Hello,

We supply lifting attachments to builders of site and compact cranes, who sell them with their machines to glazing firms. They are asking for a powered vacuum glass lifter that hangs from the crane's hook. We expect to take 150 a year.

It must carry 800 kg. The pane is picked up lying or standing, and must be set anywhere from upright to flat at about 2 degrees a second. It must also turn in its own plane without end, at one turn a minute. Panes go in lengthwise or standing on end. Crews grip by eye, up to 50 mm off centre. The commonest long pane is 5,860 x 1,680 x 12 mm, about 295 kg of plain float glass. The same lifter should take panes down to 1.8 x 1.2 m.

Its own mass comes off the crane's capacity, so keep it below 250 kg. Stripped for transport by hand tools, it may measure no more than 1.8 m on any side. It must hang on an ordinary hook, with no change to the crane, and run from a 400 V three-phase, 16 A socket, of which 1.5 kW is ours.

It works outdoors on building sites, in rain and dust, and EN 13155 applies. If the power fails, the pane must stay held and the crew must be warned. Whoever steers it must be able to stand clear of the glass.

This is a middle-priced product: buyers compare prices, but they won't accept a flimsy one. It will be built by a steel fabricator with a small machine shop. At this volume he will pay for one simple forming tool at most, and two fitters do the assembly.

Please send us a proposal.

Regards

## Design

**How the glass wants to be held**

The long pane settles the plan view. It weighs 494 N per metre of length. Held only by a compact frame, with its outermost pads 635 mm from the middle, it overhangs by 2,295 mm when flat. That is 1,300 N m on a section of 40,300 mm³, or 32 MPa, too much for float glass with ordinary edges. With pads at 1,575 mm the overhang is 1,355 mm and the stress 11 MPa.

A fixed frame of that length would break the 1.8 m transport limit and be useless on small panes. So I make a 1,500 mm frame with eight pad holders, and two arms that slide over stubs and carry one holder each. For a long pane, two pads move from the frame to the arms. Undoing the stem's nut and then the guide's slotted nut frees a pad unit; its hose is then tied anew.

I want twice 800 kg held by friction. Upright, at a coefficient of 0.5, each of eight pads must pull 2 x 7,850 / (8 x 0.5) = 3.9 kN. About 27 degrees from upright it is 1.12 times that, 4.4 kN. A 300 mm seal works on about 286 mm, and gives 4.5 kN at -70 kPa, where the alarm sounds. The pump starts at -73 kPa and stops at -78.

Each pad slides 8 mm against a light spring, so that a push by hand levels all eight on the glass.

Shared evenly, a pad carries 980 N; I allow a quarter more. The arm is 50 x 50 x 3 tube and is worst stressed just outside its stub, 775 mm from the pad: 1,226 x 775 / 7,790 = 122 MPa, and twice that at proof load. The cross member behind the stub takes 1.2 kN m, so it gets a 5 mm wall.

**Hanging a load that moves under the hook**

The ideal hook point for an upright pane is straight above it, but there the pane itself is in the way once it stands on end. The hook must stay behind the glass, so the mast will lean. A sliding hook point would cure that with one more loaded mechanism. I prefer one fixed hole, 60 mm toward the glass from the mast's middle, and let the tilt's range take out the lean.

With the 295 kg pane I estimate 12 degrees of lean upright and 11 the other way flat, hence a range from -12 to 104 degrees from the mast, with 3 to spare at the flat end. At -12 degrees, with the seals pressed down, the glass passes the lifting plate by 300 - (60 cos 12° + 820 sin 12°) - 34 = 37 mm. A 3 m sling keeps the hook above a pane on end, which reaches 2,930 mm over the frame's centre. A bearing swivel lets the crew turn everything by hand.

The mast is two 80 x 30 x 3 tubes, 220 mm over both. The levers and the jack's screw work between them; the jack itself rocks just in front, on two brackets.

**Tilting**

With 800 kg upright, the glass stands about 0.32 m from the pivot: 2,510 N m, plus some 210 for frame and pads, so 2,700 N m. A worm reducer on the pivot would need fifteen times the torque of a size 75. A screw jack on a 190 mm lever does it with stock parts, and its screw locks itself, so no brake is needed.

The lever leans 20 degrees toward the glass, so that 178 mm of it is effective at the upright end. The screw then pulls 15 kN. A 0.37 kW motor gives 2π x 2.56 x 24 x 0.25 / 0.006 = 16 kN. That margin is thin.

At the flat end the effective lever falls to 66 mm and the load changes sides, so the screw pushes. With the grip 50 mm off centre it needs (960 + 390) / 0.066 = 20.5 kN. That is above the motor's continuous force, but below its peak and the jack's 25 kN, and lasts only for the last degrees. The screw won't buckle: Euler's load for 446 mm of 23 mm core is about 140 kN. At the twofold proof load, though, the screw sees (2 x 2,510 + 210) / 0.178 = 29 kN upright, and more at the flat end if the grip is off centre. That is above the jack's rating, so its maker must confirm that it bears this at rest, or a larger jack must go in.

The jack sits in a cradle that rocks on two pins. The 30 mm pivot pin turns in oil-soaked bronze bushes. With 20.5 kN in the screw they see about 29 kN between them, or 16 MPa, at crawling speed.

**Turning without end**

Gripped 50 mm off centre, 800 kg asks 390 N m, and starting within 2 s another 130. The size 75 worm reducer alone gives 180. A module 4 spur pair, 20 to 80 teeth, brings that to 680 N m. An inverter slows the 0.55 kW motor to about 400 rpm for one turn a minute and softens starts and stops. This worm locks itself too.

The frame hangs on a 42CrMo4 spindle in two taper roller bearings, so the gears carry torque only. At the 50 mm shoulder the pane and frame bend it with about 1,740 N m; with its 25 mm bore that is 150 MPa, before the notch. The shoulder therefore gets a ground 1.5 mm fillet.

Only vacuum crosses this joint, by a rotary union with two passages and hoses through the spindle. No cable does.

**Keeping hold**

Two circuits feed four pads each: three on the frame and one on an arm, so that either circuit pulls near the centre. Each has a check valve, a 1.6 litre tank, a release valve that keeps its position without power, and a gauge. At -70 kPa, or on loss of power, a horn sounds; a 9 V battery backs it up. A radio handset lets the operator stand clear, and release takes two buttons.

**Making and assembling it**

At 150 a year, plate is laser cut, tube sawn and round parts turned. Steelwork is welded in jigs, with bearing seats finished afterwards, because welding moves them. The one forming tool is the mould for the pad seal; the door's gasket needs only a steel-rule cutting die. Motors, reducer, jack, pump, valves and switchgear are bought.

The fitters pin the head to the mast, hang the jack, then slide the frame's spindle into the head and set its nut. Arms, pads, shelf and control box follow, then hoses and cables, and last the swivel and the sling. The rotation motor's conduit bends at the tilt axis. The jack's pins have threads for a puller, and a seal comes off with seven screws. Whether two fitters can finish three lifters a week has to be timed on the first ones.

**Check against the brief**

- 800 kg: held by calculation, with a twofold grip at every tilt as long as friction reaches 0.49; proof load to follow, once the jack's maker has confirmed that it bears it. Holding upright is 2.39 times the load at -73 kPa, where the pump starts, and 2.29 at the alarm's -70. About 27 degrees from upright, where the weight also pulls the pane off the pads, it falls to 2.14 and 2.05. An alarm at -60 would let it fall to 1.76. Friction on wet glass is to be tested; if it is below 0.49, the pads must be larger. The pump ends at -85 kPa, so I keep only 5 kPa between its start and stop; whether it reaches -78 on high ground is to be tested.
- EN 13155, with each circuit holding twice the load on sites: missed above about 410 kg; with the alarm at -60 kPa it would be 350. At -70 one circuit alone holds 800 kg 1.15 times upright, but only 1.03 times partway through the tilt. Heavier panes need securing straps. The lifter must come with them, and with anchorages that hold the pane alone. How the straps run round a pane lying, on end and flat, and how hard they then pull on its edges and on the frame, has to be worked out.
- Upright to flat: not certain yet for the 295 kg pane. Flat has 3 degrees to spare, but upright the estimated lean of 12 uses up the whole range; it must be worked out again with the final masses and hook point. At 800 kg it is missed by a little: the upright pane keeps a lean of about 2.7 degrees. The tilt motor then has only some 5% in hand, and off centre at the flat end it works above its rating; both are to be tested. A 0.55 kW motor would give 24 kN and cover both; whether jack, power and mass allow it must be settled before release.
- Panes on end: missed. With the frame turned, an arm would meet the vacuum tanks about 3 degrees behind the mast's line, so switches stop it at -2. The pane keeps a lean of about 9 degrees at 295 kg and 11 at 800; the crew must push it plumb. The hook point must move nearer the glass and above the arms' sweep, which should also cure the blocked rotation and, for panes that stay below it, the lean at 800 kg. A taller pane of that mass must keep a slight lean: plumb, it would hang with the hook's line only about 71 - 830 x sin 2.7° = 32 mm behind the glass, and lifting plate and swivel need more. The taller mast's mass and its lean with the pane flat have to be worked out.
- Tilt speed: met only on average, at 2.2 degrees a second; it is 1.7 at the slowest and 5 at the flat end. How a large pane behaves there is to be tested. An inverter must slow the tilt motor there; the box needs room for it.
- Endless rotation at one turn a minute, 50 mm off centre: the torque is there, 520 of 680 N m, but near upright it is missed. The same switches block it until the long pane leans about 9 degrees.
- Small panes: met; the frame's pads cover 1,570 x 1,060 mm, so a 1.8 x 1.2 m pane gripped 50 mm off centre still reaches 20 mm past the seals.
- Transport: met only with the present mast, about 1.62 m at most with arms and sling off. The new hook point lies above the outer pads' reach, 1,575 + 150 = 1,725 mm over the frame's centre, and the lowest pads reach 530 mm below it. That makes over 2.2 m, so the mast's top must unbolt.
- Own mass: not certain yet. My layout figure is 200 kg; adding up the pieces gives nearer 228. The taller mast, the second inverter, the tag lines and the straps' anchorages must share the 22 kg left; to be added up, then weighed.
- Power: the three motors are rated at 0.37, 0.55 and 0.25 kW, 1.17 kW together before losses; the draw is to be measured.
- Power failure: holding and warning are provided; how long a pane stays up is to be tested.
- Ordinary hook: met, by the sling, which is rated at 2 t and carries 800 + 250 = 1,050 kg at most.
- Steering from clear of the glass: met for tilt, rotation and release, by the radio. Swinging the pane round under the hook would take a hand on the glass, so two 8 m tag lines come with the lifter. They are looped round opposite corners of the frame, where they pull to both sides with the pane lying or on end, and are kept clear of the mast while the frame turns.
- Rain and dust: to be tested. The motors are IP55, but the pump would stand open on its shelf. A folded 3 mm hood therefore covers its motor and terminal box in front and above, held by two of the pump's foot screws. Its ends and back stay open for the fan's air, and the pump's head and silencer stand out of it. The pump's cable comes down through a 20 mm hole right over the terminal box, and rain can follow it there; a rubber grommet must close the hole round the cable. How warm the motor gets, and how the pump bears driving rain, are part of the test.
- Cost: not costed.

The model below doesn't have the straps with their anchorages, the tag lines, the grommet in the pump's hood, the slower tilt or the new hook point with its taller mast yet. I won't release it without them.

design.py (build123d, millimetres) builds the pieces and their assembly, and ends with product, the parts list, where each made piece names the folder of its shop programs. Its other words: bodies: what moves as one, the first standing still; joins: how the copies of a body hold; joints: a tree, each at 0 in the pose drawn; stops: copies that meet at the end of a range; loops: pins that close a linkage; couples: gears, screws, belts and cables; followers: pushed along until they touch; springs: their two ends; cables: drawn only; order: each copy with the way it comes from, and how far; show: about six seconds of the product at work; stands: false if it is held, hung or bolted down; mounted: what a wall, door or bench holds; beside: lies by the product; carries: the load of its use; yearly: how many are made in a year; spec: the ratings, loads, sizes and flows of such a product; drives: what moves each axis; tools: tool points with their payload. Part 1 of 5:

FILE: design.py
"""Electric tilting and rotating vacuum glass lifter: eight pads, two of them on extension arms."""

import math

from build123d import *


# Places are measured from the middle of the frame's front face: x to the right, y toward the glass, z up.
HUB_Z = 3200  # it hangs high enough to turn the pane all round
WELD_GAP = 0.4  # a welded boss has this much play in its hole
CLEAR = {3: 3.4, 4: 4.5, 5: 5.5, 6: 6.6, 8: 9, 10: 11, 12: 13.5}  # clearance holes
PITCH = {3: 0.5, 4: 0.7, 5: 0.8, 6: 1, 8: 1.25, 10: 1.5, 12: 1.75, 16: 2}
FINE_PITCH = 1.5
PORT_D, PORT_PITCH, PORT_DRILL, PORT_L = 13.16, 1.337, 11.8, 6.5  # G1/4 ports and their fittings' studs
HOSE_D, CONDUIT_D = 10, 18

# Frame and arms
TUBE, TUBE_R = 50, 6
TUBE_WALL, BRACE_WALL = 3, 4
CROSS_WALL, CROSS_R = 5, 8  # this wall bears 4 kN m at the arm's stub; the twofold proof load asks 2.4
RAIL_L, RAIL_Z, CROSS_X = 1500, 295, 575
CROSS_L = 2 * RAIL_Z - TUBE
VENT_D = 5  # lets the air out of a tube that is welded shut
BRACE_ANGLE = 26
BRACE_START = 80
STUB_D, STUB_BORE, STUB_L, STUB_LEAD = 55, 30, 200, 8  # hollow bar, milled square to slide in the arm
STUB_PLAY, STUB_HOLE, BEAD_GROOVE = 1.5, 14, (10, 1.5)  # room for the tube's scatter, its paint and its weld bead
CLAMP_W, CLAMP_L, CLAMP_T, CLAMP_AT, CLAMP_SCREWS = 30, 185, 10, 5, (20, 165)  # two set screws press the stub on the arm's front wall
STUB_FIT = TUBE - 2 * TUBE_WALL - STUB_PLAY
STUB_X = CROSS_X + TUBE / 2
ARM_X, ARM_L, ARM_BOLT_X, ARM_BOLT_HOLE = 605, 930, 680, 12.2
FRAME_ENDS = [(RAIL_L / 2, -RAIL_Z), (RAIL_L / 2, RAIL_Z), (ARM_X + ARM_L, 0)]
HUB_D, HUB_T = 275, 12
HUB_RING_BORE, HUB_RING_T = 150, 10
HUB_BOLT_R, HUB_BOLTS, DOWEL_D, DOWEL_L, DOWEL_ANGLE = 48, 6, 10, 30, 30
LUG_W, LUG_L, LUG_T = 60, 105, 12

# Pads; their own z runs from the disc's front face toward the operator
PAD_Y, ROW_Z, CORNER_X, MIDDLE_X, OUTER_X = 104, 380, 635, 200, 1575
PADS = [  # x, z, where the port lies, where its valve points
    (-OUTER_X, 0, 225, 10), (OUTER_X, 0, 340, 200),
    (-CORNER_X, ROW_Z, 45, 320), (CORNER_X, -ROW_Z, 225, 140),
    (CORNER_X, ROW_Z, 45, 315), (-CORNER_X, -ROW_Z, 225, 0),
    (MIDDLE_X, ROW_Z, 45, 340), (-MIDDLE_X, -ROW_Z, 225, 10)]
DISC_D, DISC_T, DISC_SCREW_R, DISC_PLACES = 276, 5, 110, 8  # seven screws; the port takes the eighth place
SEAL_D, SEAL_H = 300, 26
SEAL_BORE, SEAL_BASE, SEAL_POCKET = 190, 13, 10
LIP_LEAD, RIB_SLOTS, RIB_SLOT_W, RIB_SLOT_H = 5, 8, 8, 5  # the free lip stands so far before the rib, whose slots let the vacuum through to it
SEAL_SKIN, SEAL_WASHER_ROOM = 1.6, 12.4  # the screws clamp the disc to the ring through a washer as thick as this skin
BEAD_R, BEAD_W, BEAD_H = 102, 2.5, 0.5  # beads on the skin, squeezed by 24% with it
SEAL_RING_W, SEAL_RING_T, SEAL_PORT_D = 24, 6, 14  # steel ring bonded into the seal; its port clears the valve's stud
STEM_D, STEM_PLAY, STEM_L, STEM_THREAD, STEM_THREAD_L = 20, 0.08, 68, 16, 28
COLLAR_D, COLLAR_H, STEM_SPIGOT = 32, 17, 9
PAD_TRAVEL = 8
GUIDE_D, GUIDE_FLANGE_D, GUIDE_FLANGE_T = 35, 50, 6
GUIDE_NUT = (GUIDE_D, 52, 9)  # thread, diameter, height
LUG_Z = PAD_Y - TUBE - LUG_T
SPRING_D, SPRING_L = 39, LUG_Z - GUIDE_FLANGE_T
SPRING_WIRE, SPRING_COILS, SPRING_FREE = 2.5, 4, 47  # 23 N as fitted and 39 N pressed home, so that a push by hand levels the pads
MANIFOLD_W, MANIFOLD_L, MANIFOLD_H, MANIFOLD_X = 40, 150, 25, 105
MANIFOLD_BORE_X, MANIFOLD_BORE_L, MANIFOLD_PITCH, MANIFOLD_SCREW = 4, 136, 36, (-12, 55)
MANIFOLD_Y = TUBE + HUB_RING_T
OUTLETS = [MANIFOLD_PITCH * (1.5 - k) for k in range(4)]
PANE_L, PANE_H = 5860, 1680
PANE_T = 12

# Rotation: motor, worm reducer 100:1, greased spur pair 4:1, spindle in two greased taper roller bearings
MODULE, GEAR_TEETH, PINION_TEETH, BACKLASH, ROOT_LAND = 4, 80, 20, 0.2, 0.4
GEAR_T, GEAR_WINDOWS, GEAR_WINDOW_R, GEAR_WINDOW_D = 25, 6, 101, 66
PINION_Z = -MODULE * (GEAR_TEETH + PINION_TEETH) / 2
PINION_Y, PINION_W, PINION_L, PINION_HUB_D = -11, 28, 41, 40
SHAFT_D, SHAFT_Y, SHAFT_L, SHAFT_COLLAR_D, SHAFT_COLLAR_L = 30, -6, 253, 36, 7
KEY_W, KEY_H, KEY_DEPTH, KEY_RISE = 8, 7, 4, 3.3  # DIN 6885
PINION_KEY_L, REDUCER_KEY_L = 36, 80
SEAT_FIT, CUP_FIT, BUSH_FIT = 0.015, 0.03, 0.05  # interference of k6 seats on shafts, of N7 seats for the cups, and of bushes as sold
BALL_OD, BALL_W = 62, 16  # 6206
BOSS_D, BOSS_L, BOSS_BORE = 80, 33, 54
TAPER_BORE, TAPER_OD, TAPER_T, TAPER_CONE, TAPER_CUP = 50, 90, 21.75, 20, 17  # 30210
CUP_SEAT_D = TAPER_OD - CUP_FIT
SPINDLE_FLANGE_D, SPINDLE_FLANGE_T, SPINDLE_PILOT_D, SPINDLE_SHOULDER, SPINDLE_L, SPINDLE_BORE = 120, 15, 70, 58, 184, 25
SPINDLE_FILLET = 1.5  # at the cone's shoulder, the largest that a 30210 clears
SPINDLE_NUT = (TAPER_BORE, 70, 14)
SPINDLE_THREAD_L, DOG_W, DOG_H = 19, 12, 4
CONE_PLAY, WAIST_D, WAIST = 0.02, 49, (84, 142)  # both cones slide on their g6 seats, as in a wheel hub, and the nut sets them
LEVEL_R, LEVEL_D, LEVEL_DEPTH, SENSOR_D, SENSOR_L, SENSOR_GAP = 143, 16, 4, 12, 45, 1.5  # a sensor finds two pockets in the gear while the frame is level
HOUSING_D, HOUSING_L, HOUSING_BORE, FRONT_SEAT = 110, 125, 80, 24
HEAD_Y, HEAD_T = -45, 10  # rear face of the head plate, and all the head's plates
REAR_SEAT = SPINDLE_SHOULDER + TAPER_T + HEAD_Y
BALL_SEAT = HEAD_Y - PINION_Y + PINION_L + BALL_W
CAP_H, CAP_PILOT, CAP_POCKET_D, CAP_FLOOR, CAP_HOLE, CAP_SCREW_R = 24, 3, 76, 7, 40, 50
UNION_W, UNION_L, UNION_SCREW, UNION_SINK, UNION_ROTOR_D, UNION_PORTS = 75, 44, 30, 14, 36, ((-13, 13), (13, 31))
UNION_Y = HEAD_Y - HOUSING_L - CAP_H
HEAD_W, HEAD_TOP, HEAD_BOTTOM = 150, 145, -262
CHEEK_X, LEVER_X, LEVER_EYE_R = HOUSING_D / 2, 21, 26
LEVER_L, LEVER_LEAN = 190, 20  # it leans toward the glass, and so stands square to the screw where the load is greatest
REDUCER_Y, REDUCER_W, REDUCER_TOP, REDUCER_BOTTOM, REDUCER_T = -200, 172, 86, -119, 112  # size 75
REDUCER_CENTRES, REDUCER_SPIGOT, REDUCER_BOLT_R, REDUCER_BORE, REDUCER_FLANGE_X, REDUCER_RATIO = 75, 95, 57.5, 28, 112.5, 100
SEAT_Y = REDUCER_Y + REDUCER_T / 2
GUARD_R, GUARD_NOSE_R, GUARD_T, GUARD_H = 172, 54, 2, 33
COVER_SCREWS, COVER_EAR_R = [(20, 178), (81, -160)], 8  # of each half
GUARD_SCREWS = [(x, z) for x in (-44, 44) for z in (-110, 125)]
TURN_MOTOR = dict(flange=200, lip=11, bolt_r=82.5, bolt=10, spigot=130, neck=122, fins=142, cowl=156, cowl_l=65, length=237,
                  shaft=19, out=40, key=6, box=88, box_top=124, box_at=-92, gland=-1)  # IEC 80 B5

# Tilt: motor, worm screw jack 24:1 in a cradle, lever on the head
MAST_Y, PIVOT_Z = -170, 85
PIVOT_D, PIVOT_PLAY, PIVOT_ENDS, CROSS_PIN_D = 30, 0.08, (-120, 116), 8
SLEEVE_D, END_PLAY = 50, 0.5
BUSH_OD, BUSH_L, BUSH_FLANGE_D, BUSH_FLANGE_T = 38, 30, 46, 4
LEG_BOSS_X, LEG_BOSS_L = 78, 36
SLEEVE_L = 2 * (LEG_BOSS_X - BUSH_FLANGE_T - END_PLAY)
PIN_D, PIN_HEAD_D, PIN_HEAD_T, PIN_END, PIN_FLOAT, PIN_PLAY = 20, 45, 5, 4, 1, 0.06
KEEPER_D, KEEPER_AT = 5, (17, 0)  # a screw through each pin's head keeps it from turning
PULLER_D, PULLER_L = 8, 14  # a thread in each pin's head, to draw it out
CLIPS = {20: (19, 1.2, 1.3), 30: (28.6, 1.5, 1.6)}  # DIN 471: groove, ring, slot
BORE_CLIP = (65, 2, 2.15)  # DIN 472 for 62
SCREW_D, SCREW_LEAD, SCREW_L, SCREW_LEAN, JACK_RATIO = 30, 6, 690, 65, 24  # Tr30x6; its lean from upright
TRUNNION_S, JACK_S = 185, 235  # along the screw from its eye
JACK_W, JACK_L, JACK_BOLT, JACK_NECK_D, JACK_WORM, JACK_FLANGE_X = 110, 150, (40, 60), 50, (-45, 47), -95
JACK_NECK_L, JACK_H, EYE_W = 44, 108, 40
STOP_D, STOP_L, STOP_GAP = 38, 24, 3  # a collar on the screw meets the jack this far past each limit switch
CRADLE_T, EAR_X, EAR_R, EAR_BUSH_OD = 15, 54, 25, 23
TILT_MOTOR = dict(flange=160, lip=10, bolt_r=65, bolt=8, spigot=110, neck=96, fins=122, cowl=136, cowl_l=55, length=185,
                  shaft=14, out=30, key=5, box=70, box_top=100, box_at=-85, gland=1)
TILT_PLUMB, TILT_FLAT = -12, 104  # from the mast, which leans on its sling: these bring this pane plumb and level
eye_at = lambda tilt: (MAST_Y + LEVER_L * math.sin(math.radians(LEVER_LEAN + tilt)), PIVOT_Z + LEVER_L * math.cos(math.radians(LEVER_LEAN + tilt)))
EYE_Y, EYE_Z = eye_at(0)
TRUNNION = (EYE_Y - TRUNNION_S * math.sin(math.radians(SCREW_LEAN)), EYE_Z + TRUNNION_S * math.cos(math.radians(SCREW_LEAN)))
STROKE = [math.dist(TRUNNION, eye_at(tilt)) - TRUNNION_S for tilt in (TILT_PLUMB, TILT_FLAT)]
CAM_R, CAM_LOBE, CAM_T, CAM_RAMP, CAM_SPAN = 23, 30, 3, 34, 70  # the ramp's pressure angle at the tilt's end, and from its foot to the lobe's middle
CAM_OVER, CAM_SET = (TILT_FLAT - TILT_PLUMB - 90) / 2, (TILT_FLAT + TILT_PLUMB - 90) / 2  # the travel past a quarter turn each way, and the cams' turn in their slots
CAM_SCREW_R, CAM_SLOT_L, SWITCH_PLATE_T = 8, 9, 5
SWITCH_AT, SWITCH_W, SWITCH_L, SWITCH_T, SWITCH_SCREW, ROLLER_D = 54, 40, 45, 16, (12.5, 12), 12
SWITCH_PRESS, SWITCH_TRAVEL = 4.5, 6  # where its second contact opens, 10 degrees of tilt after the first, and all that it has

# Mast
LEG_W, LEG_X, LEG_FOOT = 30, 95, 40
LEG_D, LEG_WALL, LEG_R, LEG_L = 80, 3, 5, 810
LEG_IN, LEG_OUT = LEG_X - LEG_W / 2, LEG_X + LEG_W / 2
MAST_FRONT, MAST_BACK = MAST_Y - LEG_D / 2, MAST_Y + LEG_D / 2
BRACKET_T, BRACKET_R, BRACKET_FOOT, BRACKET_TOP, TRUNNION_BOSS_D = 10, 32, 178, 385, 48
TIE_H, TIE_D, TIE_Y, TIE_Z = 50, 25, -246, 220
YOKE, YOKE_WALL, YOKE_R, YOKE_Y, YOKE_Z = 50, 5, 8, MAST_Y, 800
LIFT_T, LIFT_HOLE_D, LIFT_R, LIFT_Y, LIFT_Z = 20, 35, 34, -110, 905  # one hole serves upright and flat panes, and keeps ear and swivel off a tall pane's glass; the ear's flanks fall away from the swivel
SLING_W, SLING_T, SLING_L = 60, 6, 3000
SWIVEL_PIN_D, SWIVEL_JAW, SWIVEL_BAR_D, SWIVEL_L = 32, 92, 22, 185
SWIVEL_Z = LIFT_Z + (LIFT_HOLE_D - SWIVEL_PIN_D) / 2
ARM_TUBE_WALL, ARM_TUBE_R, BOX_ARM_L, BOX_BOLT_Y = 2.5, 4, 122, (-245, -305)
TANK_D, TANK_WALL, TANK_L, TANK_END_D, TANK_END_T, TANK_PORT, TANKS_Z = 88.9, 3, 300, 86, 10, 22, (700, 798)  # 1.6 l each
TANK_DRAIN = 31  # below the middle
TANK_Y = MAST_BACK + TANK_D / 2
GAUGE_BAR, GAUGE_BAR_L, GAUGE_Z, GAUGES_AT = 35, 105, 520, (30, 88)  # on the left leg, with a chamber for each circuit's pads

# Pump shelf; its own x and y run from its middle
SHELF_W, SHELF_D, SHELF_T, SHELF_Y, SHELF_Z, SHELF_RIM = 265, 205, 3, -172, 378, 18
SHELF_WALL, SHELF_SIDE, SHELF_BOLTS = 90, 36, [(-25, 30), (-5, 70), (28, 70)]
RIB_Y, RIB_HEEL, RIB_TOE = -159, 88, 15  # between pump and valves
CRUSH_D = 14  # sleeves that keep the bolts of shelf and box from crushing their tubes
SHELF_X = LEG_OUT + SHELF_W / 2
PUMP_X, PUMP_Y, PUMP_L, PUMP_D, PUMP_AXIS, PUMP_FEET, BUFFER = 260, -217, 270, 104, 68, (60, 34), 20
HOOD_X, HOOD_L, HOOD_ROOF_L, HOOD_TOP, HOOD_BACK, HOOD_LIP = 120, 214, 202, 529, -147, -238  # its roof stops short of the cylinder's fins
HOOD_SLOPE, HOOD_HOLE, PUMP_LEAD = 34, 20, (25, 55)  # the slope clears the receiver's cable; the pump's own comes down through the hole
VALVE_X, VALVES_Y, VALVE_SCREW = 200, (-131, -93), 17
TRAP_X, TRAP_AXIS, TRAP_SCREW = 345, 80, 10  # a filter with water trap between each circuit's pads and its valve
FILTER_Y, FILTER_Z, FILTER_SCREW = -195, 18, 12

# Control box
BOX_W, BOX_H, BOX_D, BOX_FOOT = 400, 265, 150, 570
BOX_T, BOX_LIP, DOOR_RIM, DOOR_GAP, GASKET_T, GASKET_FREE = 1.5, 20, 18, 1.5, 3.5, 5
LIP_T = 3  # the lock bears on a side lip
BODY_W, BODY_H, BODY_D = BOX_W - 2 * (BOX_T + DOOR_GAP), BOX_H - 2 * (BOX_T + DOOR_GAP), BOX_D - BOX_T - GASKET_T
BOX_Z, DOOR_Y = BOX_FOOT + BODY_H / 2, MAST_FRONT - BOX_D
BUTTON_HOLE, BUTTON_PITCH, BUTTON_Z, SELECTOR_Z = 22.3, 100, 65, -68  # 22 mm control units
LOCK_X, LOCK_Z, LOCK_W, LOCK_L, HINGE_Z = -140, 18, 28, 86, 85
LOCK_D, LOCK_REACH, LOCK_SCREWS = 19, 38, (17, -55)
GLAND_D, GLAND_Z, GLANDS_X, SIDE_GLAND = 20, -105, (-170, -130, -54, -18, 18, 54, 130, 170), (-95, 40)  # M20
FAN_W, FAN_H, FAN_BORE, FAN_SCREW, FAN_AT, AIR_OUTLET_AT = 70, 40, 57, 25, (146, -25), (-146, 45)  # on the back wall
HORN_D, HORN_AT = 28, (-60, 75)  # in the left wall
RECEIVER_W, RECEIVER_D, RECEIVER_H, RECEIVER_GAP, RECEIVER_AT, RECEIVER_DROP = 64, 60, 180, 51, (20, 80), 35
PANEL_W, PANEL_H, PANEL_T, PANEL_Z, PANEL_GAP, PANEL_SCREW = 346, 196, 5, 10, 10, (166, 90)
DIN_X, DIN_Z, DIN_L, DIN_END = -31, 52, 262, 10  # 35 mm top-hat rail
SUPPLY_AT, SUPPLY_RAIL_L = (70, -48), 56
DEVICES = dict(breaker=(-133, DIN_Z, 54, 82), phase=(-94, DIN_Z, 22, 82), main=(-60, DIN_Z, 45, 70), pump=(-14, DIN_Z, 45, 70), reverser=(55, DIN_Z, 90, 70),
               supply=(*SUPPLY_AT, 52, 88))  # x, y, width, height
INVERTER_W, INVERTER_H, INVERTER_TOP, INVERTER_AT, INVERTER_SCREW = 68, 128, 110, (139, -19), (28, 59)  # 50 or more of air above and below it
BOARD_W, BOARD_H, BOARD_T, BOARD_AT, BOARD_SCREW, BOARD_GAP = 120, 80, 1.6, (-54, -48), (55, 22), 6
BOARD_R, BOARD_SCREW_D = 2, 3.2
BOARD_HOLES = [(i * BOARD_SCREW[0], j * BOARD_SCREW[1]) for i in (-1, 0, 1) for j in (-1, 1)]
BOARD_PLUGS = {  # its screw terminals: x, y, poles
    "stop coil": (-51, 34, 2), "supply": (-38, 34, 4), "stop": (-25, 34, 2), "pump coil": (-15, 34, 2), "power lamp": (-5, 34, 2), "vacuum lamp": (5, 34, 2),
    "tilt coils": (19, 34, 4), "inverter": (43, 34, 3), "upright switch": (-48, -34, 4), "flat switch": (-35, -34, 2), "level sensor": (-25, -34, 3),
    "receiver": (-1, -34, 10), "valve 1": (27, -34, 4), "valve 2": (44, -34, 4), "alarm 1": (-54, -10, 2), "alarm 2": (-54, 0, 2), "horn": (-54, 10, 2),
    "vacuum 1": (54, -10, 2), "vacuum 2": (54, 0, 2), "battery": (54, 10, 2)}
MAINS_X, PLUG_X = -620, -705  # where the mains cable passes the frame, and where it meets the ground
PLUG_D, PLUG_Y = 62, -500
HANDSET_W, HANDSET_L, HANDSET_H, HANDSET_X = 62, 160, 45, -560  # the radio's transmitter, put down beside the plug
TERMINALS_AT, TERMINALS_SCREW, CELL_AT, CELL_SCREW = (-134, -45), 30, (26, -48), 33
EARTH_AT, EARTH_PITCH, BOX_STUD, DOOR_STUD = (-160, -35), 8, (-150, 100), (150, -95)  # the earth bar and the two studs

FRONT, BACK, LEFT, RIGHT, UP, DOWN = (0, -1, 0), (0, 1, 0), (-1, 0, 0), (1, 0, 0), (0, 0, 1), (0, 0, -1)
CUT = Mode.SUBTRACT
ALONG_X, ALONG_Y = Rot(0, 90, 0), Rot(-90, 0, 0)


# ---------------------------------------------------------------- features, for use inside BuildPart

def rod(d, z0, z1, mode=Mode.ADD):
    with Locations((0, 0, (z0 + z1) / 2)):
        Cylinder(d / 2, abs(z1 - z0), mode=mode)


def holes(d, places, z0, z1):
    with Locations(*places):
        rod(d, z0, z1, CUT)


def block(x0, x1, y0, y1, z0, z1, mode=Mode.ADD):
    with Locations(((x0 + x1) / 2, (y0 + y1) / 2, (z0 + z1) / 2)):
        Box(abs(x1 - x0), abs(y1 - y0), abs(z1 - z0), mode=mode)


def rounded(w, h, r, z0, z1, at=(0, 0), mode=Mode.ADD):
    with BuildSketch(Plane.XY.offset(z0)) as face:
        with Locations(at):
            RectangleRounded(w, h, r)
    extrude(face.sketch, amount=z1 - z0, dir=UP, mode=mode)


def hexagon(across, z0, z1, mode=Mode.ADD, at=(0, 0)):
    with BuildSketch(Plane.XY.offset(z0)) as face:
        with Locations(at):
            RegularPolygon(across / 2, 6, major_radius=False)
    extrude(face.sketch, amount=z1 - z0, dir=UP, mode=mode)


def half_section(profile):
    """The section through the axis z of a round piece, from its (diameter, z) corners."""
    return Face(Wire.make_polygon([(d / 2, 0, z) for d, z in profile]))


def outline(*rounds):
    """The face whose edge runs anticlockwise round these (x, y, radius); radius 0 is a corner, under 0 a hollow."""
    pairs = list(zip(rounds, rounds[1:] + rounds[:1]))
    normals = [math.atan2(b[1] - a[1], b[0] - a[0]) - math.acos((a[2] - b[2]) / math.dist(a[:2], b[:2])) for a, b in pairs]
    on = lambda c, angle: Vector(c[0] + c[2] * math.cos(angle), c[1] + c[2] * math.sin(angle))
    edges = []
    for k, (a, b) in enumerate(pairs):
        before, after = normals[k - 1], normals[k]
        if a[2]:
            sweep = (after - before) % math.tau - math.tau * (a[2] < 0)
            edges.append(Edge.make_three_point_arc(on(a, before), on(a, before + sweep / 2), on(a, after)))
        edges.append(Edge.make_line(on(a, after), on(b, after)))
    return Face(Wire(edges))


def circle_of(r, count, first=0, at=(0, 0)):
    angles = [math.radians(first + 360 * k / count) for k in range(count)]
    return [(at[0] + r * math.cos(a), at[1] + r * math.sin(a)) for a in angles]


def corners(x, y, at=(0, 0)):
    return [(at[0] + i * x, at[1] + j * y) for i in (-1, 1) for j in (-1, 1)]


def box_tube(w, h, wall, r, length):
    rounded(w, h, r, 0, length)
    rounded(w - 2 * wall, h - 2 * wall, r - wall, 0, length, mode=CUT)


def teeth(count):
    """A spur gear's outline, 20 degree involute, with a tooth on +x."""
    pitch = MODULE * count / 2
    base, tip, root = pitch * math.cos(math.radians(20)), pitch + MODULE, pitch - 1.25 * MODULE
    roll = lambda r: math.tan(math.acos(base / r)) - math.acos(base / r)
    half = lambda r: (math.pi * MODULE / 2 - BACKLASH) / (2 * pitch) + roll(pitch) - roll(max(r, base))
    low = root + MODULE / 2  # the flank runs into the root's fillet here
    radii = [low + (tip - low) * k / 6 for k in range(7)]
    at = lambda r, angle: Vector(r * math.cos(angle), r * math.sin(angle))
    edges = []
    for k in range(count):
        a, step = math.tau * k / count, math.tau / count
        gap = a + step / 2
        edges += [Edge.make_spline([at(r, a + side * half(r)) for r in radii]) for side in (-1, 1)]
        edges.append(Edge.make_three_point_arc(at(tip, a - half(tip)), at(tip, a), at(tip, a + half(tip))))
        edges += [Edge.make_tangent_arc(at(root, gap + side * ROOT_LAND / root), at(side, gap + math.pi / 2), at(low, gap + side * (step / 2 - half(low)))) for side in (-1, 1)]
        edges.append(Edge.make_line(at(root, gap - ROOT_LAND / root), at(root, gap + ROOT_LAND / root)))
    return Face(Wire(edges))


def tray(w, h, t, sides):
    """A sheet w x h over its flanges, bent at an inside radius of t; sides: {angle: (flange height, return lip)}."""
    block(2 * t - w / 2, w / 2 - 2 * t, 2 * t - h / 2, h / 2 - 2 * t, 0, t)
    for angle, (height, lip) in sides.items():
        out, half = (w / 2, h / 2) if angle % 180 == 0 else (h / 2, w / 2)
        flat, wide, top = half - 2 * t, half - 1.2 * t, height - 2 * t * bool(lip)
        with BuildPart(mode=Mode.PRIVATE) as flange:
            for z, way in [(2 * t, -1)] + [(top, 1)] * bool(lip):
                with BuildSketch(Plane.XZ):
                    with Locations((out - 2 * t, z)):
                        Circle(2 * t)
                        Circle(t, mode=CUT)
                        Rectangle(2 * t, 2 * t, align=(Align.MIN, Align.MIN if way > 0 else Align.MAX), mode=Mode.INTERSECT)
                extrude(amount=flat if way < 0 else flat - t / 2, both=True)
            block(out - t, out, -wide, wide, 2 * t, top)
            if lip:
                root, edge = flat - t / 2, half - lip - t / 2
                extrude(Pos(0, 0, height - t) * outline((out - lip, -edge, 0), (out - 2 * t, -root, 0), (out - 2 * t, root, 0), (out - lip, edge, 0)), amount=t, dir=UP)
        add(Rot(0, 0, angle) * flange.part)


# ---------------------------------------------------------------- frame and arms

def make_rail():
    with BuildPart() as rail:
        box_tube(TUBE, TUBE, TUBE_WALL, TUBE_R, RAIL_L)
    return rail.part


def make_cross_member():
    with BuildPart() as member:
        box_tube(TUBE, TUBE, CROSS_WALL, CROSS_R, CROSS_L)
        with Locations(Pos(0, 0, CROSS_L / 2) * ALONG_Y):
            rod(VENT_D, 0, TUBE, CUT)
    return member.part


def brace_point(x, z):
    """A place on the frame, across and along the upper right brace."""
    a = math.radians(BRACE_ANGLE)
    return z * math.cos(a) - x * math.sin(a), x * math.cos(a) + z * math.sin(a) - BRACE_START


BRACE_TIP = brace_point(CROSS_X - TUBE / 2, CROSS_L / 2)


def make_brace():
    with BuildPart() as brace:
        box_tube(TUBE, TUBE, BRACE_WALL, TUBE_R, BRACE_TIP[1] + TUBE)
        for angle in (-BRACE_ANGLE, 90 - BRACE_ANGLE):  # one cut lies on the cross member, one on the rail
            with Locations(Pos(BRACE_TIP[0], 0, BRACE_TIP[1]) * Rot(0, angle, 0)):
                block(-3 * TUBE, 3 * TUBE, -TUBE, TUBE, 0, 2 * TUBE, CUT)
    return brace.part


STUB_PROFILE = [(STUB_D - 2 * STUB_LEAD, STUB_L), (STUB_D, STUB_L - STUB_LEAD), (STUB_D, 0)]


def make_arm_stub():
    with BuildPart() as stub:
        revolve(half_section([*STUB_PROFILE, (STUB_BORE, 0), (STUB_BORE, STUB_L)]), Axis.Z)
        block(-STUB_FIT / 2, STUB_FIT / 2, -STUB_FIT / 2, STUB_FIT / 2, 0, STUB_L, Mode.INTERSECT)
        block(STUB_FIT / 2 - BEAD_GROOVE[1], STUB_D, -BEAD_GROOVE[0] / 2, BEAD_GROOVE[0] / 2, 0, STUB_L, CUT)
        with Locations(Pos(0, 0, ARM_BOLT_X - STUB_X) * ALONG_X):
            rod(STUB_HOLE, -STUB_D, STUB_D, CUT)
    return stub.part


def make_arm():
    with BuildPart() as arm:
        box_tube(TUBE, TUBE, TUBE_WALL, TUBE_R, ARM_L)
        with Locations(Pos(0, 0, ARM_BOLT_X - ARM_X) * ALONG_X):
            rod(ARM_BOLT_HOLE, -TUBE, TUBE, CUT)
        with Locations(*[Pos(0, 0, CLAMP_AT + z) * ALONG_Y for z in CLAMP_SCREWS]):
            rod(CLEAR[12], -TUBE, 0, CUT)
    return arm.part


CLAMP_HOLES = [(x, 0) for x in CLAMP_SCREWS]


def make_clamp_strip():
    with BuildPart() as strip:
        rounded(CLAMP_L, CLAMP_W, 5, 0, CLAMP_T, at=(CLAMP_L / 2, 0))
        holes(10, CLAMP_HOLES, 0, CLAMP_T)
    return strip.part


def make_pad_lug():
    with BuildPart() as lug:
        extrude(outline((0, 0, LUG_W / 2), (5 - LUG_L, LUG_W / 2 - 5, 5), (5 - LUG_L, 5 - LUG_W / 2, 5)), amount=LUG_T)
        rod(GUIDE_D + WELD_GAP, 0, LUG_T, CUT)
    return lug.part


HUB_HOLES = circle_of(HUB_BOLT_R, HUB_BOLTS)
DOWEL_AT = circle_of(HUB_BOLT_R, 1, DOWEL_ANGLE)[0]
MANIFOLD_HOLES = corners(MANIFOLD_X + MANIFOLD_SCREW[0], MANIFOLD_SCREW[1])


def make_hub_plate():
    with BuildPart() as plate:
        rod(HUB_D, 0, HUB_T)
        rod(SPINDLE_PILOT_D, 0, HUB_T, CUT)
        holes(CLEAR[12], HUB_HOLES, 0, HUB_T)
        holes(DOWEL_D, [DOWEL_AT], 0, HUB_T)
    return plate.part


def make_hub_ring():
    with BuildPart() as ring:
        rod(HUB_D, 0, HUB_RING_T)
        rod(HUB_RING_BORE, 0, HUB_RING_T, CUT)
        holes(6, MANIFOLD_HOLES, 0, HUB_RING_T)
    return ring.part


MANIFOLD_SCREWS = [(MANIFOLD_SCREW[0], side * MANIFOLD_SCREW[1]) for side in (-1, 1)]
PORT_DEPTH, OUTLET_DEPTH = 10, 14


def make_manifold():
    with BuildPart() as manifold:
        block(-MANIFOLD_W / 2, MANIFOLD_W / 2, -MANIFOLD_L / 2, MANIFOLD_L / 2, 0, MANIFOLD_H)
        with Locations(Pos(MANIFOLD_BORE_X, MANIFOLD_L / 2, MANIFOLD_H / 2) * ALONG_Y):
            rod(PORT_DRILL, -MANIFOLD_BORE_L, 0, CUT)
            rod(PORT_D, -PORT_DEPTH, 0, CUT)
        with Locations(*[Pos(MANIFOLD_W / 2, y, MANIFOLD_H / 2) * ALONG_X for y in OUTLETS]):
            rod(PORT_DRILL, -OUTLET_DEPTH, 0, CUT)
            rod(PORT_D, -PORT_DEPTH, 0, CUT)
        holes(CLEAR[6], MANIFOLD_SCREWS, 0, MANIFOLD_H)
    return manifold.part


# ---------------------------------------------------------------- pads

PAD_PORT, *PAD_SCREWS = circle_of(DISC_SCREW_R, DISC_PLACES)


def make_pad_disc():
    with BuildPart() as disc:
        rod(DISC_D, 0, DISC_T)
        rod(STEM_D + WELD_GAP / 2, 0, DISC_T, CUT)
        holes(CLEAR[6], PAD_SCREWS, 0, DISC_T)
        holes(PORT_D, [PAD_PORT], 0, DISC_T)
    return disc.part


def make_seal_ring():
    with BuildPart() as ring:
        rod(2 * DISC_SCREW_R + SEAL_RING_W, 0, SEAL_RING_T)
        rod(2 * DISC_SCREW_R - SEAL_RING_W, 0, SEAL_RING_T, CUT)
        holes(6, PAD_SCREWS, 0, SEAL_RING_T)
        holes(SEAL_PORT_D, [PAD_PORT], 0, SEAL_RING_T)
    return ring.part


# The thin outer lip seals. It is drawn free, just on the glass
LIP_Z, RIB_Z, RIB_D = -SEAL_H, LIP_LEAD - SEAL_H, (DISC_D - 34, DISC_D - 13)
SEAL_PROFILE = [(SEAL_BORE, 0), (DISC_D + 2, 0), (DISC_D + 4, -SEAL_BASE), (SEAL_D, LIP_Z + 1.5), (SEAL_D, LIP_Z), (SEAL_D - 6, LIP_Z),
                (DISC_D - 8, -SEAL_BASE), (RIB_D[1], -SEAL_BASE), (RIB_D[1] - 3, RIB_Z), (RIB_D[0] + 4, RIB_Z),
                (RIB_D[0], -SEAL_BASE), (SEAL_BORE + 2, -SEAL_BASE)]
SEAL_RING_Z = -SEAL_SKIN - SEAL_RING_T


def seal_beads(mode=Mode.ADD):
    """One inside the screws and one round the port."""
    with BuildSketch() as beads:
        Circle(BEAD_R + BEAD_W / 2)
        Circle(BEAD_R - BEAD_W / 2, mode=CUT)
        with Locations(PAD_PORT):
            Circle(SEAL_PORT_D / 2 + BEAD_W)
            Circle(SEAL_PORT_D / 2, mode=CUT)
    extrude(beads.sketch, amount=BEAD_H, dir=UP, mode=mode)


def rib_slots(mode=CUT):
    with PolarLocations(0, RIB_SLOTS, 180 / RIB_SLOTS):
        block(RIB_D[0] / 2 - 1, RIB_D[1] / 2 + 1, -RIB_SLOT_W / 2, RIB_SLOT_W / 2, LIP_Z, RIB_Z + RIB_SLOT_H, mode)


def make_pad_seal():
    with BuildPart() as seal:
        revolve(half_section(SEAL_PROFILE), Axis.Z)
        seal_beads()
        rib_slots()
        with BuildSketch(Plane.XY.offset(SEAL_RING_Z)):  # the bonded ring's room
            Circle(DISC_SCREW_R + SEAL_RING_W / 2)
            Circle(DISC_SCREW_R - SEAL_RING_W / 2, mode=CUT)
        extrude(amount=SEAL_RING_T, mode=CUT)
        holes(SEAL_WASHER_ROOM, PAD_SCREWS, -SEAL_SKIN, 0)
        holes(6, PAD_SCREWS, -SEAL_POCKET, 0)  # blind, so that no air passes a screw
        holes(SEAL_PORT_D, [PAD_PORT], -SEAL_BASE, 0)
    return seal.part


STEM_TOP = STEM_L + STEM_THREAD_L
STEM_PROFILE = [(STEM_THREAD - 3, STEM_TOP), (STEM_THREAD, STEM_TOP - 1.5), (STEM_THREAD, STEM_L), (STEM_D - STEM_PLAY - 1, STEM_L),
                (STEM_D - STEM_PLAY, STEM_L - 0.5), (STEM_D - STEM_PLAY, COLLAR_H), (COLLAR_D - 2, COLLAR_H), (COLLAR_D, COLLAR_H - 1), (COLLAR_D, 0)]
STEM_FOOT = [(STEM_D - 2, -STEM_SPIGOT), (STEM_D, 1 - STEM_SPIGOT), (STEM_D, 0), (COLLAR_D, 0)]


def groove(d, z0, z1, mouth):
    """Cuts a groove down, or out, to the diameter d from the diameter mouth."""
    revolve(half_section([(d, z0), (mouth, z0), (mouth, z1), (d, z1)]), Axis.Z, mode=CUT)


def make_pad_stem():
    with BuildPart() as stem:
        revolve(half_section([(0, STEM_TOP), *STEM_PROFILE, *STEM_FOOT[-2::-1], (0, -STEM_SPIGOT)]), Axis.Z)
    return stem.part


GUIDE_FOOT = COLLAR_H + PAD_TRAVEL
GUIDE_THREAD_Z = LUG_Z + LUG_T - 2
GUIDE_RELIEF = (GUIDE_D - 2.4, GUIDE_THREAD_Z - 3, GUIDE_THREAD_Z)
GUIDE_PROFILE = [(GUIDE_D - 2.4, STEM_L), (GUIDE_D, STEM_L - 1.2), (GUIDE_D, LUG_Z), (GUIDE_FLANGE_D - 1, LUG_Z), (GUIDE_FLANGE_D, LUG_Z - 0.5), (GUIDE_FLANGE_D, SPRING_L)]
GUIDE_SPIGOT = [(COLLAR_D - 2, GUIDE_FOOT), (COLLAR_D, GUIDE_FOOT + 1), (COLLAR_D, SPRING_L), (GUIDE_FLANGE_D, SPRING_L)]
GUIDE_BORE = [(STEM_D + 1, GUIDE_FOOT), (STEM_D, GUIDE_FOOT + 0.5), (STEM_D, STEM_L)]


def make_pad_guide():
    with BuildPart() as guide:
        revolve(half_section([*GUIDE_PROFILE, *GUIDE_SPIGOT[-2::-1], *GUIDE_BORE]), Axis.Z)
        groove(*GUIDE_RELIEF, GUIDE_FLANGE_D)
    return guide.part


def make_pad_spring():
    with BuildPart() as spring:
        rod(SPRING_D, 0, SPRING_L)
        rod(SPRING_D - 2 * SPRING_WIRE, 0, SPRING_L, CUT)
    return spring.part


# ---------------------------------------------------------------- rotation

LEVEL_POCKETS = circle_of(LEVEL_R, 2)


def make_gear():
    with BuildPart() as gear:
        extrude(teeth(GEAR_TEETH), amount=GEAR_T, dir=UP)
        rod(SPINDLE_PILOT_D, 0, GEAR_T, CUT)
        holes(GEAR_WINDOW_D, circle_of(GEAR_WINDOW_R, GEAR_WINDOWS, 30), 0, GEAR_T)
        holes(12, HUB_HOLES, 0, GEAR_T)
        holes(DOWEL_D, [DOWEL_AT], 0, GEAR_T)
        holes(LEVEL_D, LEVEL_POCKETS, GEAR_T - LEVEL_DEPTH, GEAR_T)
    return gear.part


PINION_D = MODULE * (PINION_TEETH + 2)
PINION_PROFILE = [(PINION_HUB_D - 1, PINION_L), (PINION_HUB_D, PINION_L - 0.5), (PINION_HUB_D, PINION_W), (PINION_D - 2, PINION_W), (PINION_D, PINION_W - 1), (PINION_D, 1), (PINION_D - 2, 0)]
PINION_BORE = [(SHAFT_D + 1, PINION_L), (SHAFT_D, PINION_L - 0.5), (SHAFT_D, 0)]


def make_pinion():
    with BuildPart() as pinion:
        revolve(half_section([*PINION_PROFILE, *PINION_BORE[::-1]]), Axis.Z)
        extrude(teeth(PINION_TEETH), amount=PINION_L, dir=UP, mode=Mode.INTERSECT)
        block(0, SHAFT_D / 2 + KEY_RISE, -KEY_W / 2, KEY_W / 2, 0, PINION_L, CUT)
    return pinion.part


SHAFT_SEAT = SHAFT_Y - PINION_Y
SHAFT_SHOULDER = SHAFT_SEAT + PINION_L + BALL_W
SHAFT_FIT = 0.02  # pinion and reducer slide on
SHAFT_PROFILE = [(REDUCER_BORE - 2, SHAFT_L), (REDUCER_BORE - SHAFT_FIT, SHAFT_L - 1), (REDUCER_BORE - SHAFT_FIT, SHAFT_SHOULDER + SHAFT_COLLAR_L + 4),
                 (SHAFT_COLLAR_D, SHAFT_SHOULDER + SHAFT_COLLAR_L), (SHAFT_COLLAR_D, SHAFT_SHOULDER)]
SHAFT_TAIL = [(SHAFT_D - 2, 0), (SHAFT_D - SHAFT_FIT, 1), (SHAFT_D - SHAFT_FIT, SHAFT_SHOULDER - BALL_W - 1), (SHAFT_D + SEAT_FIT, SHAFT_SHOULDER - BALL_W),
              (SHAFT_D + SEAT_FIT, SHAFT_SHOULDER), (SHAFT_COLLAR_D, SHAFT_SHOULDER)]
SHAFT_GROOVE = (CLIPS[SHAFT_D][0], SHAFT_SEAT - CLIPS[SHAFT_D][2], SHAFT_SEAT)
SHAFT_KEYS = [(SHAFT_D, SHAFT_SEAT + PINION_L / 2, PINION_KEY_L), (REDUCER_BORE, SHAFT_Y - REDUCER_Y, REDUCER_KEY_L)]  # on diameter, at, length
CENTRE_D = 6  # centre hole, 60 degrees


def centre_hole(end):
    return [(0, end - CENTRE_D * math.cos(math.radians(30))), (CENTRE_D, end)]


def make_pinion_shaft():
    with BuildPart() as shaft:
        revolve(half_section([*centre_hole(SHAFT_L), *SHAFT_PROFILE, *SHAFT_TAIL[-2::-1], (0, 0)]), Axis.Z)
        groove(*SHAFT_GROOVE, SHAFT_COLLAR_D)
        for d, z, length in SHAFT_KEYS:
            with BuildSketch(Plane.YZ.offset(d / 2 - KEY_DEPTH)):
                with Locations((0, z)):
                    SlotOverall(length, KEY_W, rotation=90)
            extrude(amount=KEY_H, mode=CUT)
    return shaft.part


SPINDLE_FIT = 0.03  # the pilot's play in hub plate and gear
THREAD_Z = SPINDLE_L - SPINDLE_THREAD_L
SPINDLE_RELIEF = (TAPER_BORE - 2.4, THREAD_Z - 3, THREAD_Z)
CONE_SEAT_D = TAPER_BORE - CONE_PLAY
SPINDLE_WAIST = [(CONE_SEAT_D + 1, WAIST[1] + 3), (WAIST_D, WAIST[1]), (WAIST_D, WAIST[0]), (CONE_SEAT_D + 1, WAIST[0] - 3)]
SPINDLE_PROFILE = [(TAPER_BORE - 2.4, SPINDLE_L), (TAPER_BORE, SPINDLE_L - 1.2), (TAPER_BORE, THREAD_Z - 1), (CONE_SEAT_D, THREAD_Z - 2),
                   (CONE_SEAT_D, SPINDLE_SHOULDER), (SPINDLE_PILOT_D - 4, SPINDLE_SHOULDER),
                   (SPINDLE_PILOT_D - SPINDLE_FIT, SPINDLE_SHOULDER - 3), (SPINDLE_PILOT_D - SPINDLE_FIT, 0), (SPINDLE_FLANGE_D, 0)]
SPINDLE_BACK = [(SPINDLE_FLANGE_D - 2, -SPINDLE_FLANGE_T), (SPINDLE_FLANGE_D, 1 - SPINDLE_FLANGE_T), (SPINDLE_FLANGE_D, 0)]
SPINDLE_MOUTH = [(SPINDLE_BORE + 6, -SPINDLE_FLANGE_T), (SPINDLE_BORE, 3 - SPINDLE_FLANGE_T)]


def make_spindle():
    with BuildPart() as spindle:
        revolve(half_section([(SPINDLE_BORE, SPINDLE_L), *SPINDLE_PROFILE, *SPINDLE_BACK[-2::-1], *SPINDLE_MOUTH]), Axis.Z)
        fillet(spindle.edges().filter_by(GeomType.CIRCLE).sort_by_distance((CONE_SEAT_D / 2, 0, SPINDLE_SHOULDER))[0], SPINDLE_FILLET)
        groove(*SPINDLE_RELIEF, SPINDLE_PILOT_D)
        revolve(half_section(SPINDLE_WAIST), Axis.Z, mode=CUT)
        holes(CLEAR[12], HUB_HOLES, -SPINDLE_FLANGE_T, 0)
        holes(CLEAR[DOWEL_D], [DOWEL_AT], -SPINDLE_FLANGE_T, 0)  # the dowel passes to hub plate and gear
        block(-DOG_W / 2, DOG_W / 2, -TAPER_BORE, TAPER_BORE, SPINDLE_L - DOG_H, SPINDLE_L, CUT)  # drives the rotary union
    return spindle.part


def tube_ends(d, length, edge=1):
    """The outside of a round piece with both ends chamfered, from the top down."""
    return [(d - 2 * edge, length), (d, length - edge), (d, edge), (d - 2 * edge, 0)]


def seat(d, mouth, floor, bore):
    """A bore with a lead-in, from its mouth to its shoulder."""
    way = math.copysign(1, floor - mouth)
    return [(d + 2, mouth), (d, mouth + way), (d, floor), (bore, floor)]


CAP_SCREWS, CAP_TAP_L = circle_of(CAP_SCREW_R, 4), 14


def make_spindle_housing():
    with BuildPart() as housing:
        inside = seat(CUP_SEAT_D, 0, REAR_SEAT, HOUSING_BORE) + seat(CUP_SEAT_D, HOUSING_L, HOUSING_L - FRONT_SEAT, HOUSING_BORE)[::-1]
        revolve(half_section(tube_ends(HOUSING_D, HOUSING_L, 0.5) + inside), Axis.Z)
        holes(5, CAP_SCREWS, HOUSING_L - CAP_TAP_L, HOUSING_L)
        holes(5 - PITCH[5], CAP_SCREWS, HOUSING_L - CAP_TAP_L - 3, HOUSING_L)
    return housing.part


UNION_SCREWS = corners(UNION_SCREW, UNION_SCREW)
CAP_PROFILE = [(TAPER_OD - 1, -CAP_PILOT), (CUP_SEAT_D - 0.06, 0.5 - CAP_PILOT), (CUP_SEAT_D - 0.06, 0), (HOUSING_D, 0), (HOUSING_D, CAP_H - 1), (HOUSING_D - 2, CAP_H)]
CAP_INSIDE = [(CAP_POCKET_D, -CAP_PILOT), (CAP_POCKET_D, CAP_H - CAP_FLOOR), (CAP_HOLE, CAP_H - CAP_FLOOR), (CAP_HOLE, CAP_H)]


def make_bearing_cap():
    with BuildPart() as cap:
        revolve(half_section(CAP_PROFILE + CAP_INSIDE[::-1]), Axis.Z)
        holes(CLEAR[5], CAP_SCREWS, 0, CAP_H)
        holes(5, UNION_SCREWS, CAP_H - CAP_TAP_L, CAP_H)
        holes(5 - PITCH[5], UNION_SCREWS, CAP_H - CAP_TAP_L - 3, CAP_H)
    return cap.part


BOSS_GROOVE = (BORE_CLIP[0], BALL_SEAT - BALL_W - BORE_CLIP[2], BALL_SEAT - BALL_W)


def make_pinion_boss():
    with BuildPart() as boss:
        revolve(half_section([(BOSS_D, BOSS_L), *tube_ends(BOSS_D, BOSS_L, 0.5)[2:]] + seat(BALL_OD, 0, BALL_SEAT, BOSS_BORE) + [(BOSS_BORE, BOSS_L)]), Axis.Z)
        groove(*BOSS_GROOVE, BOSS_BORE)
    return boss.part


REDUCER_SCREWS = circle_of(REDUCER_BOLT_R, 4, 45)
ACCESS_D = 16


def make_head_plate():
    with BuildPart() as plate:
        rounded(HEAD_W, HEAD_TOP - HEAD_BOTTOM, 10, 0, HEAD_T, at=(0, (HEAD_TOP + HEAD_BOTTOM) / 2))
        rod(HOUSING_D + WELD_GAP, 0, HEAD_T, CUT)
        with Locations((0, PINION_Z)):
            rod(BOSS_D + WELD_GAP, 0, HEAD_T, CUT)
            holes(ACCESS_D, REDUCER_SCREWS, 0, HEAD_T)  # for the driver of the reducer's screws
        holes(6, GUARD_SCREWS, 0, HEAD_T)
    return plate.part


def make_reducer_plate():
    with BuildPart() as plate:
        rounded(HEAD_W, HEAD_W, 10, 0, HEAD_T)
        rod(REDUCER_SPIGOT, 0, HEAD_T, CUT)  # takes the size 75 reducer's spigot
        holes(CLEAR[8], REDUCER_SCREWS, 0, HEAD_T)
    return plate.part


HEAD_FRONT = HEAD_Y - HEAD_T


def make_head_cheek():
    """Its own x is the product's y."""
    with BuildPart() as cheek:
        foot, seat_y = HEAD_BOTTOM + 10, SEAT_Y + HEAD_T
        extrude(outline((HEAD_FRONT, foot, 0), (HEAD_FRONT, HEAD_TOP - 15, 0), (MAST_Y, PIVOT_Z, 38), (MAST_Y + 8, 10, 0),
                        (seat_y, PINION_Z + HEAD_W / 2 + 10, 0), (seat_y, foot, 0)), amount=HEAD_T)
        holes(SLEEVE_D + WELD_GAP, [(MAST_Y, PIVOT_Z)], 0, HEAD_T)
        holes(40, [((HEAD_FRONT + seat_y) / 2, z) for z in (PINION_Z, PINION_Z / 2)], 0, HEAD_T)
    return cheek.part


EYE_KEEPER, TRUNNION_KEEPER = [(y + KEEPER_AT[0], z + KEEPER_AT[1]) for y, z in ((EYE_Y, EYE_Z), TRUNNION)]


def make_tilt_lever():
    """Its own x is the product's y."""
    with BuildPart() as lever:
        extrude(outline((HEAD_FRONT, 62, 0), (HEAD_FRONT, HEAD_TOP - 8, 0), (EYE_Y, EYE_Z, LEVER_EYE_R), (MAST_Y, PIVOT_Z, 33)), amount=HEAD_T)
        holes(SLEEVE_D + WELD_GAP, [(MAST_Y, PIVOT_Z)], 0, HEAD_T)
        holes(PIN_D, [(EYE_Y, EYE_Z)], 0, HEAD_T)
        holes(KEEPER_D, [EYE_KEEPER], 0, HEAD_T)
    return lever.part


def make_pivot_sleeve():
    with BuildPart() as sleeve:
        inside = seat(PIVOT_D, 0, SLEEVE_L / 2, 0)[:2] + seat(PIVOT_D, SLEEVE_L, 0, 0)[1::-1]
        revolve(half_section(tube_ends(SLEEVE_D, SLEEVE_L) + inside), Axis.Z)
        with Locations(Pos(0, 0, SLEEVE_L / 2) * ALONG_X):
            rod(CROSS_PIN_D, -SLEEVE_D, SLEEVE_D, CUT)
    return sleeve.part


def guard_outline(inset):
    return outline((0, 0, GUARD_R - inset), (0, PINION_Z, GUARD_NOSE_R - inset))


STANDOFFS = [(side * x, z) for side in (1, -1) for x, z in COVER_SCREWS]

def guard_sheet():
    """The guard's outline, with an ear at the top for the cover's screws."""
    x, z = COVER_SCREWS[0]
    extrude(guard_outline(0), amount=GUARD_T)
    rounded(2 * (x + COVER_EAR_R), 6 * COVER_EAR_R, COVER_EAR_R, 0, GUARD_T, at=(0, z - 2 * COVER_EAR_R))


def make_guard_cover():
    """One half; it closes the guard behind the teeth."""
    with BuildPart() as cover:
        guard_sheet()
        rod(HUB_D + 6, 0, GUARD_T, CUT)
        holes(PINION_HUB_D + 2, [(0, PINION_Z)], 0, GUARD_T)
        holes(CLEAR[4], COVER_SCREWS, 0, GUARD_T)
        block(-2 * GUARD_R, 0.25, -2 * GUARD_R, 2 * GUARD_R, 0, GUARD_T, CUT)
    return cover.part


def make_guard_plate():
    with BuildPart() as plate:
        guard_sheet()
        holes(CLEAR[4], STANDOFFS, 0, GUARD_T)
        rod(SPINDLE_PILOT_D + 6, 0, GUARD_T, CUT)
        holes(BALL_OD + 8, [(0, PINION_Z)], 0, GUARD_T)
        holes(CLEAR[6], GUARD_SCREWS, 0, GUARD_T)
        holes(SENSOR_D + 0.4, LEVEL_POCKETS[:1], 0, GUARD_T)
    return plate.part


def make_guard_band():
    with BuildPart() as band:
        extrude(guard_outline(0), amount=GUARD_H)
        extrude(guard_outline(GUARD_T), amount=GUARD_H, mode=CUT)
    return band.part


# ---------------------------------------------------------------- tilt

PIVOT_L = PIVOT_ENDS[1] - PIVOT_ENDS[0]
CAM_SCREWS, CAM_TAP_L = circle_of(CAM_SCREW_R, 2), 12


def make_pivot_pin():
    with BuildPart() as pin:
        revolve(half_section([*centre_hole(PIVOT_L), *tube_ends(PIVOT_D - PIVOT_PLAY, PIVOT_L), (0, 0)]), Axis.Z)
        with Locations(Pos(0, 0, -PIVOT_ENDS[0]) * ALONG_X):
            rod(CROSS_PIN_D, -PIVOT_D, PIVOT_D, CUT)
        holes(5, CAM_SCREWS, 0, CAM_TAP_L)
        holes(5 - PITCH[5], CAM_SCREWS, 0, CAM_TAP_L + 3)
    return pin.part


def make_limit_cam():
    """One for each switch. Its slots set it by 12 degrees each way, and its dwell keeps the switch open past the end."""
    with BuildPart() as cam:
        apex = circle_of(CAM_R / math.cos(math.radians(CAM_SPAN)), 1, 90 + CAM_RAMP - CAM_OVER - CAM_SPAN)[0]
        extrude(outline((0, 0, CAM_R), (*apex, 0)), amount=CAM_T)
        rod(2 * CAM_LOBE, 0, CAM_T, Mode.INTERSECT)
        with BuildSketch():
            with Locations(*CAM_SCREWS):
                SlotOverall(CAM_SLOT_L, CLEAR[5], rotation=90)
        extrude(amount=CAM_T, mode=CUT)
    return cam.part


SWITCH_HOLES = [(side * SWITCH_SCREW[0], SWITCH_AT + SWITCH_SCREW[1]) for side in (-1, 1)]
SWITCH_HOLES += [(-y, x) for x, y in SWITCH_HOLES]


def make_switch_plate():
    with BuildPart() as plate:
        near, far, side = SWITCH_AT + 2, SWITCH_AT + SWITCH_L - 4, SWITCH_W / 2 - 2
        extrude(outline((-far, -side, 4), (-near, -side, 4), (-near + 14, near - 14, -10), (side, near, 4), (side, far, 4), (-side, far, 4), (-far, side, 4)), amount=SWITCH_PLATE_T)
        holes(4, SWITCH_HOLES, 0, SWITCH_PLATE_T)
    return plate.part


PULLER_DRILL = round(PULLER_D - PITCH[PULLER_D], 1)
EYE_GRIP = 2 * (LEVER_X + HEAD_T) + PIN_FLOAT
TRUNNION_GRIP = LEG_IN + BRACKET_T - EAR_X + PIN_FLOAT


def pin_profile(grip):
    """A headed pin that is pushed in by hand; the head lies under z = 0. Its screw holds it in, and a circlip backs that up."""
    tip, d = grip + CLIPS[PIN_D][2] + PIN_END, PIN_D - PIN_PLAY
    return [(d - 2, tip), (d, tip - 1), (d, 0), (PIN_HEAD_D, 0), (PIN_HEAD_D, -PIN_HEAD_T)]


def pin_groove(grip):
    return CLIPS[PIN_D][0], grip, grip + CLIPS[PIN_D][2]


def headed_pin(grip):
    with BuildPart() as pin:
        profile = pin_profile(grip)
        revolve(half_section([(0, profile[0][1]), *profile, (0, -PIN_HEAD_T)]), Axis.Z)
        groove(*pin_groove(grip), PIN_HEAD_D)
        holes(CLEAR[KEEPER_D], [KEEPER_AT], -PIN_HEAD_T, 0)
        rod(PULLER_D, -PIN_HEAD_T, PULLER_L - PIN_HEAD_T, CUT)
        rod(PULLER_DRILL, -PIN_HEAD_T, PULLER_L + 4 - PIN_HEAD_T, CUT)
    return pin.part


def make_eye_pin():
    return headed_pin(EYE_GRIP)


def make_trunnion_pin():
    return headed_pin(TRUNNION_GRIP)


JACK_SCREWS = corners(*JACK_BOLT)


def make_cradle_plate():
    with BuildPart() as plate:
        rounded(2 * (EAR_X + CRADLE_T), JACK_L + 10, 8, 0, CRADLE_T)
        rod(JACK_NECK_D + WELD_GAP, 0, CRADLE_T, CUT)
        rounded(2 * LEVER_X + 4, 2 * LEVER_EYE_R + 6, 3, 0, CRADLE_T, mode=CUT)  # the screw's eye passes here
        holes(CLEAR[10], JACK_SCREWS, 0, CRADLE_T)
    return plate.part


def make_cradle_ear():
    with BuildPart() as ear:
        top = JACK_S - TRUNNION_S - CRADLE_T
        extrude(outline((0, 0, EAR_R), (42, top, 0), (-42, top, 0)), amount=CRADLE_T)
        rod(EAR_BUSH_OD, 0, CRADLE_T, CUT)
    return ear.part


# ---------------------------------------------------------------- mast

def leg(cross_holes):
    """Its own x and y are the product's."""
    with BuildPart() as tube:
        box_tube(LEG_W, LEG_D, LEG_WALL, LEG_R, LEG_L)
        for d, y, z in cross_holes:
            with Locations(Pos(0, y, z) * ALONG_X):
                rod(d, -LEG_W, LEG_W, CUT)
    return tube.part


BOSS_HOLE = (SLEEVE_D, 0, PIVOT_Z - LEG_FOOT)  # diameter, y, z
LEFT_LEG_HOLES = [BOSS_HOLE]
RIGHT_LEG_HOLES = [BOSS_HOLE] + [(CRUSH_D, y, SHELF_Z + z - LEG_FOOT) for y, z in SHELF_BOLTS]


def make_left_leg():
    return leg(LEFT_LEG_HOLES)


def make_right_leg():
    return leg(RIGHT_LEG_HOLES)


def make_crush_sleeve():
    with BuildPart() as sleeve:
        rod(CRUSH_D, 0, LEG_W)
        rod(CLEAR[8], 0, LEG_W, CUT)
    return sleeve.part


LEG_BOSS_PROFILE = [(SLEEVE_D - WELD_GAP - 1, 0), (SLEEVE_D - WELD_GAP, 0.5), (SLEEVE_D - WELD_GAP, LEG_BOSS_L)]


def make_leg_boss():
    with BuildPart() as boss:
        revolve(half_section(LEG_BOSS_PROFILE[::-1] + seat(BUSH_OD, 0, LEG_BOSS_L, 0)[:3]), Axis.Z)
    return boss.part


def make_jack_bracket():
    """Its own x is the product's y."""
    with BuildPart() as bracket:
        back = MAST_BACK - 12
        extrude(outline((back - 6, BRACKET_FOOT + 6, 6), (back - 6, BRACKET_TOP - 6, 6), (*TRUNNION, BRACKET_R),
                        (TIE_Y - TIE_D / 2, BRACKET_FOOT + 6, 6)), amount=BRACKET_T)
        holes(PIN_D, [TRUNNION], 0, BRACKET_T)
        holes(KEEPER_D, [TRUNNION_KEEPER], 0, BRACKET_T)
        holes(VENT_D + 5, [(TIE_Y, TIE_Z)], 0, BRACKET_T)  # vents the tie
    return bracket.part
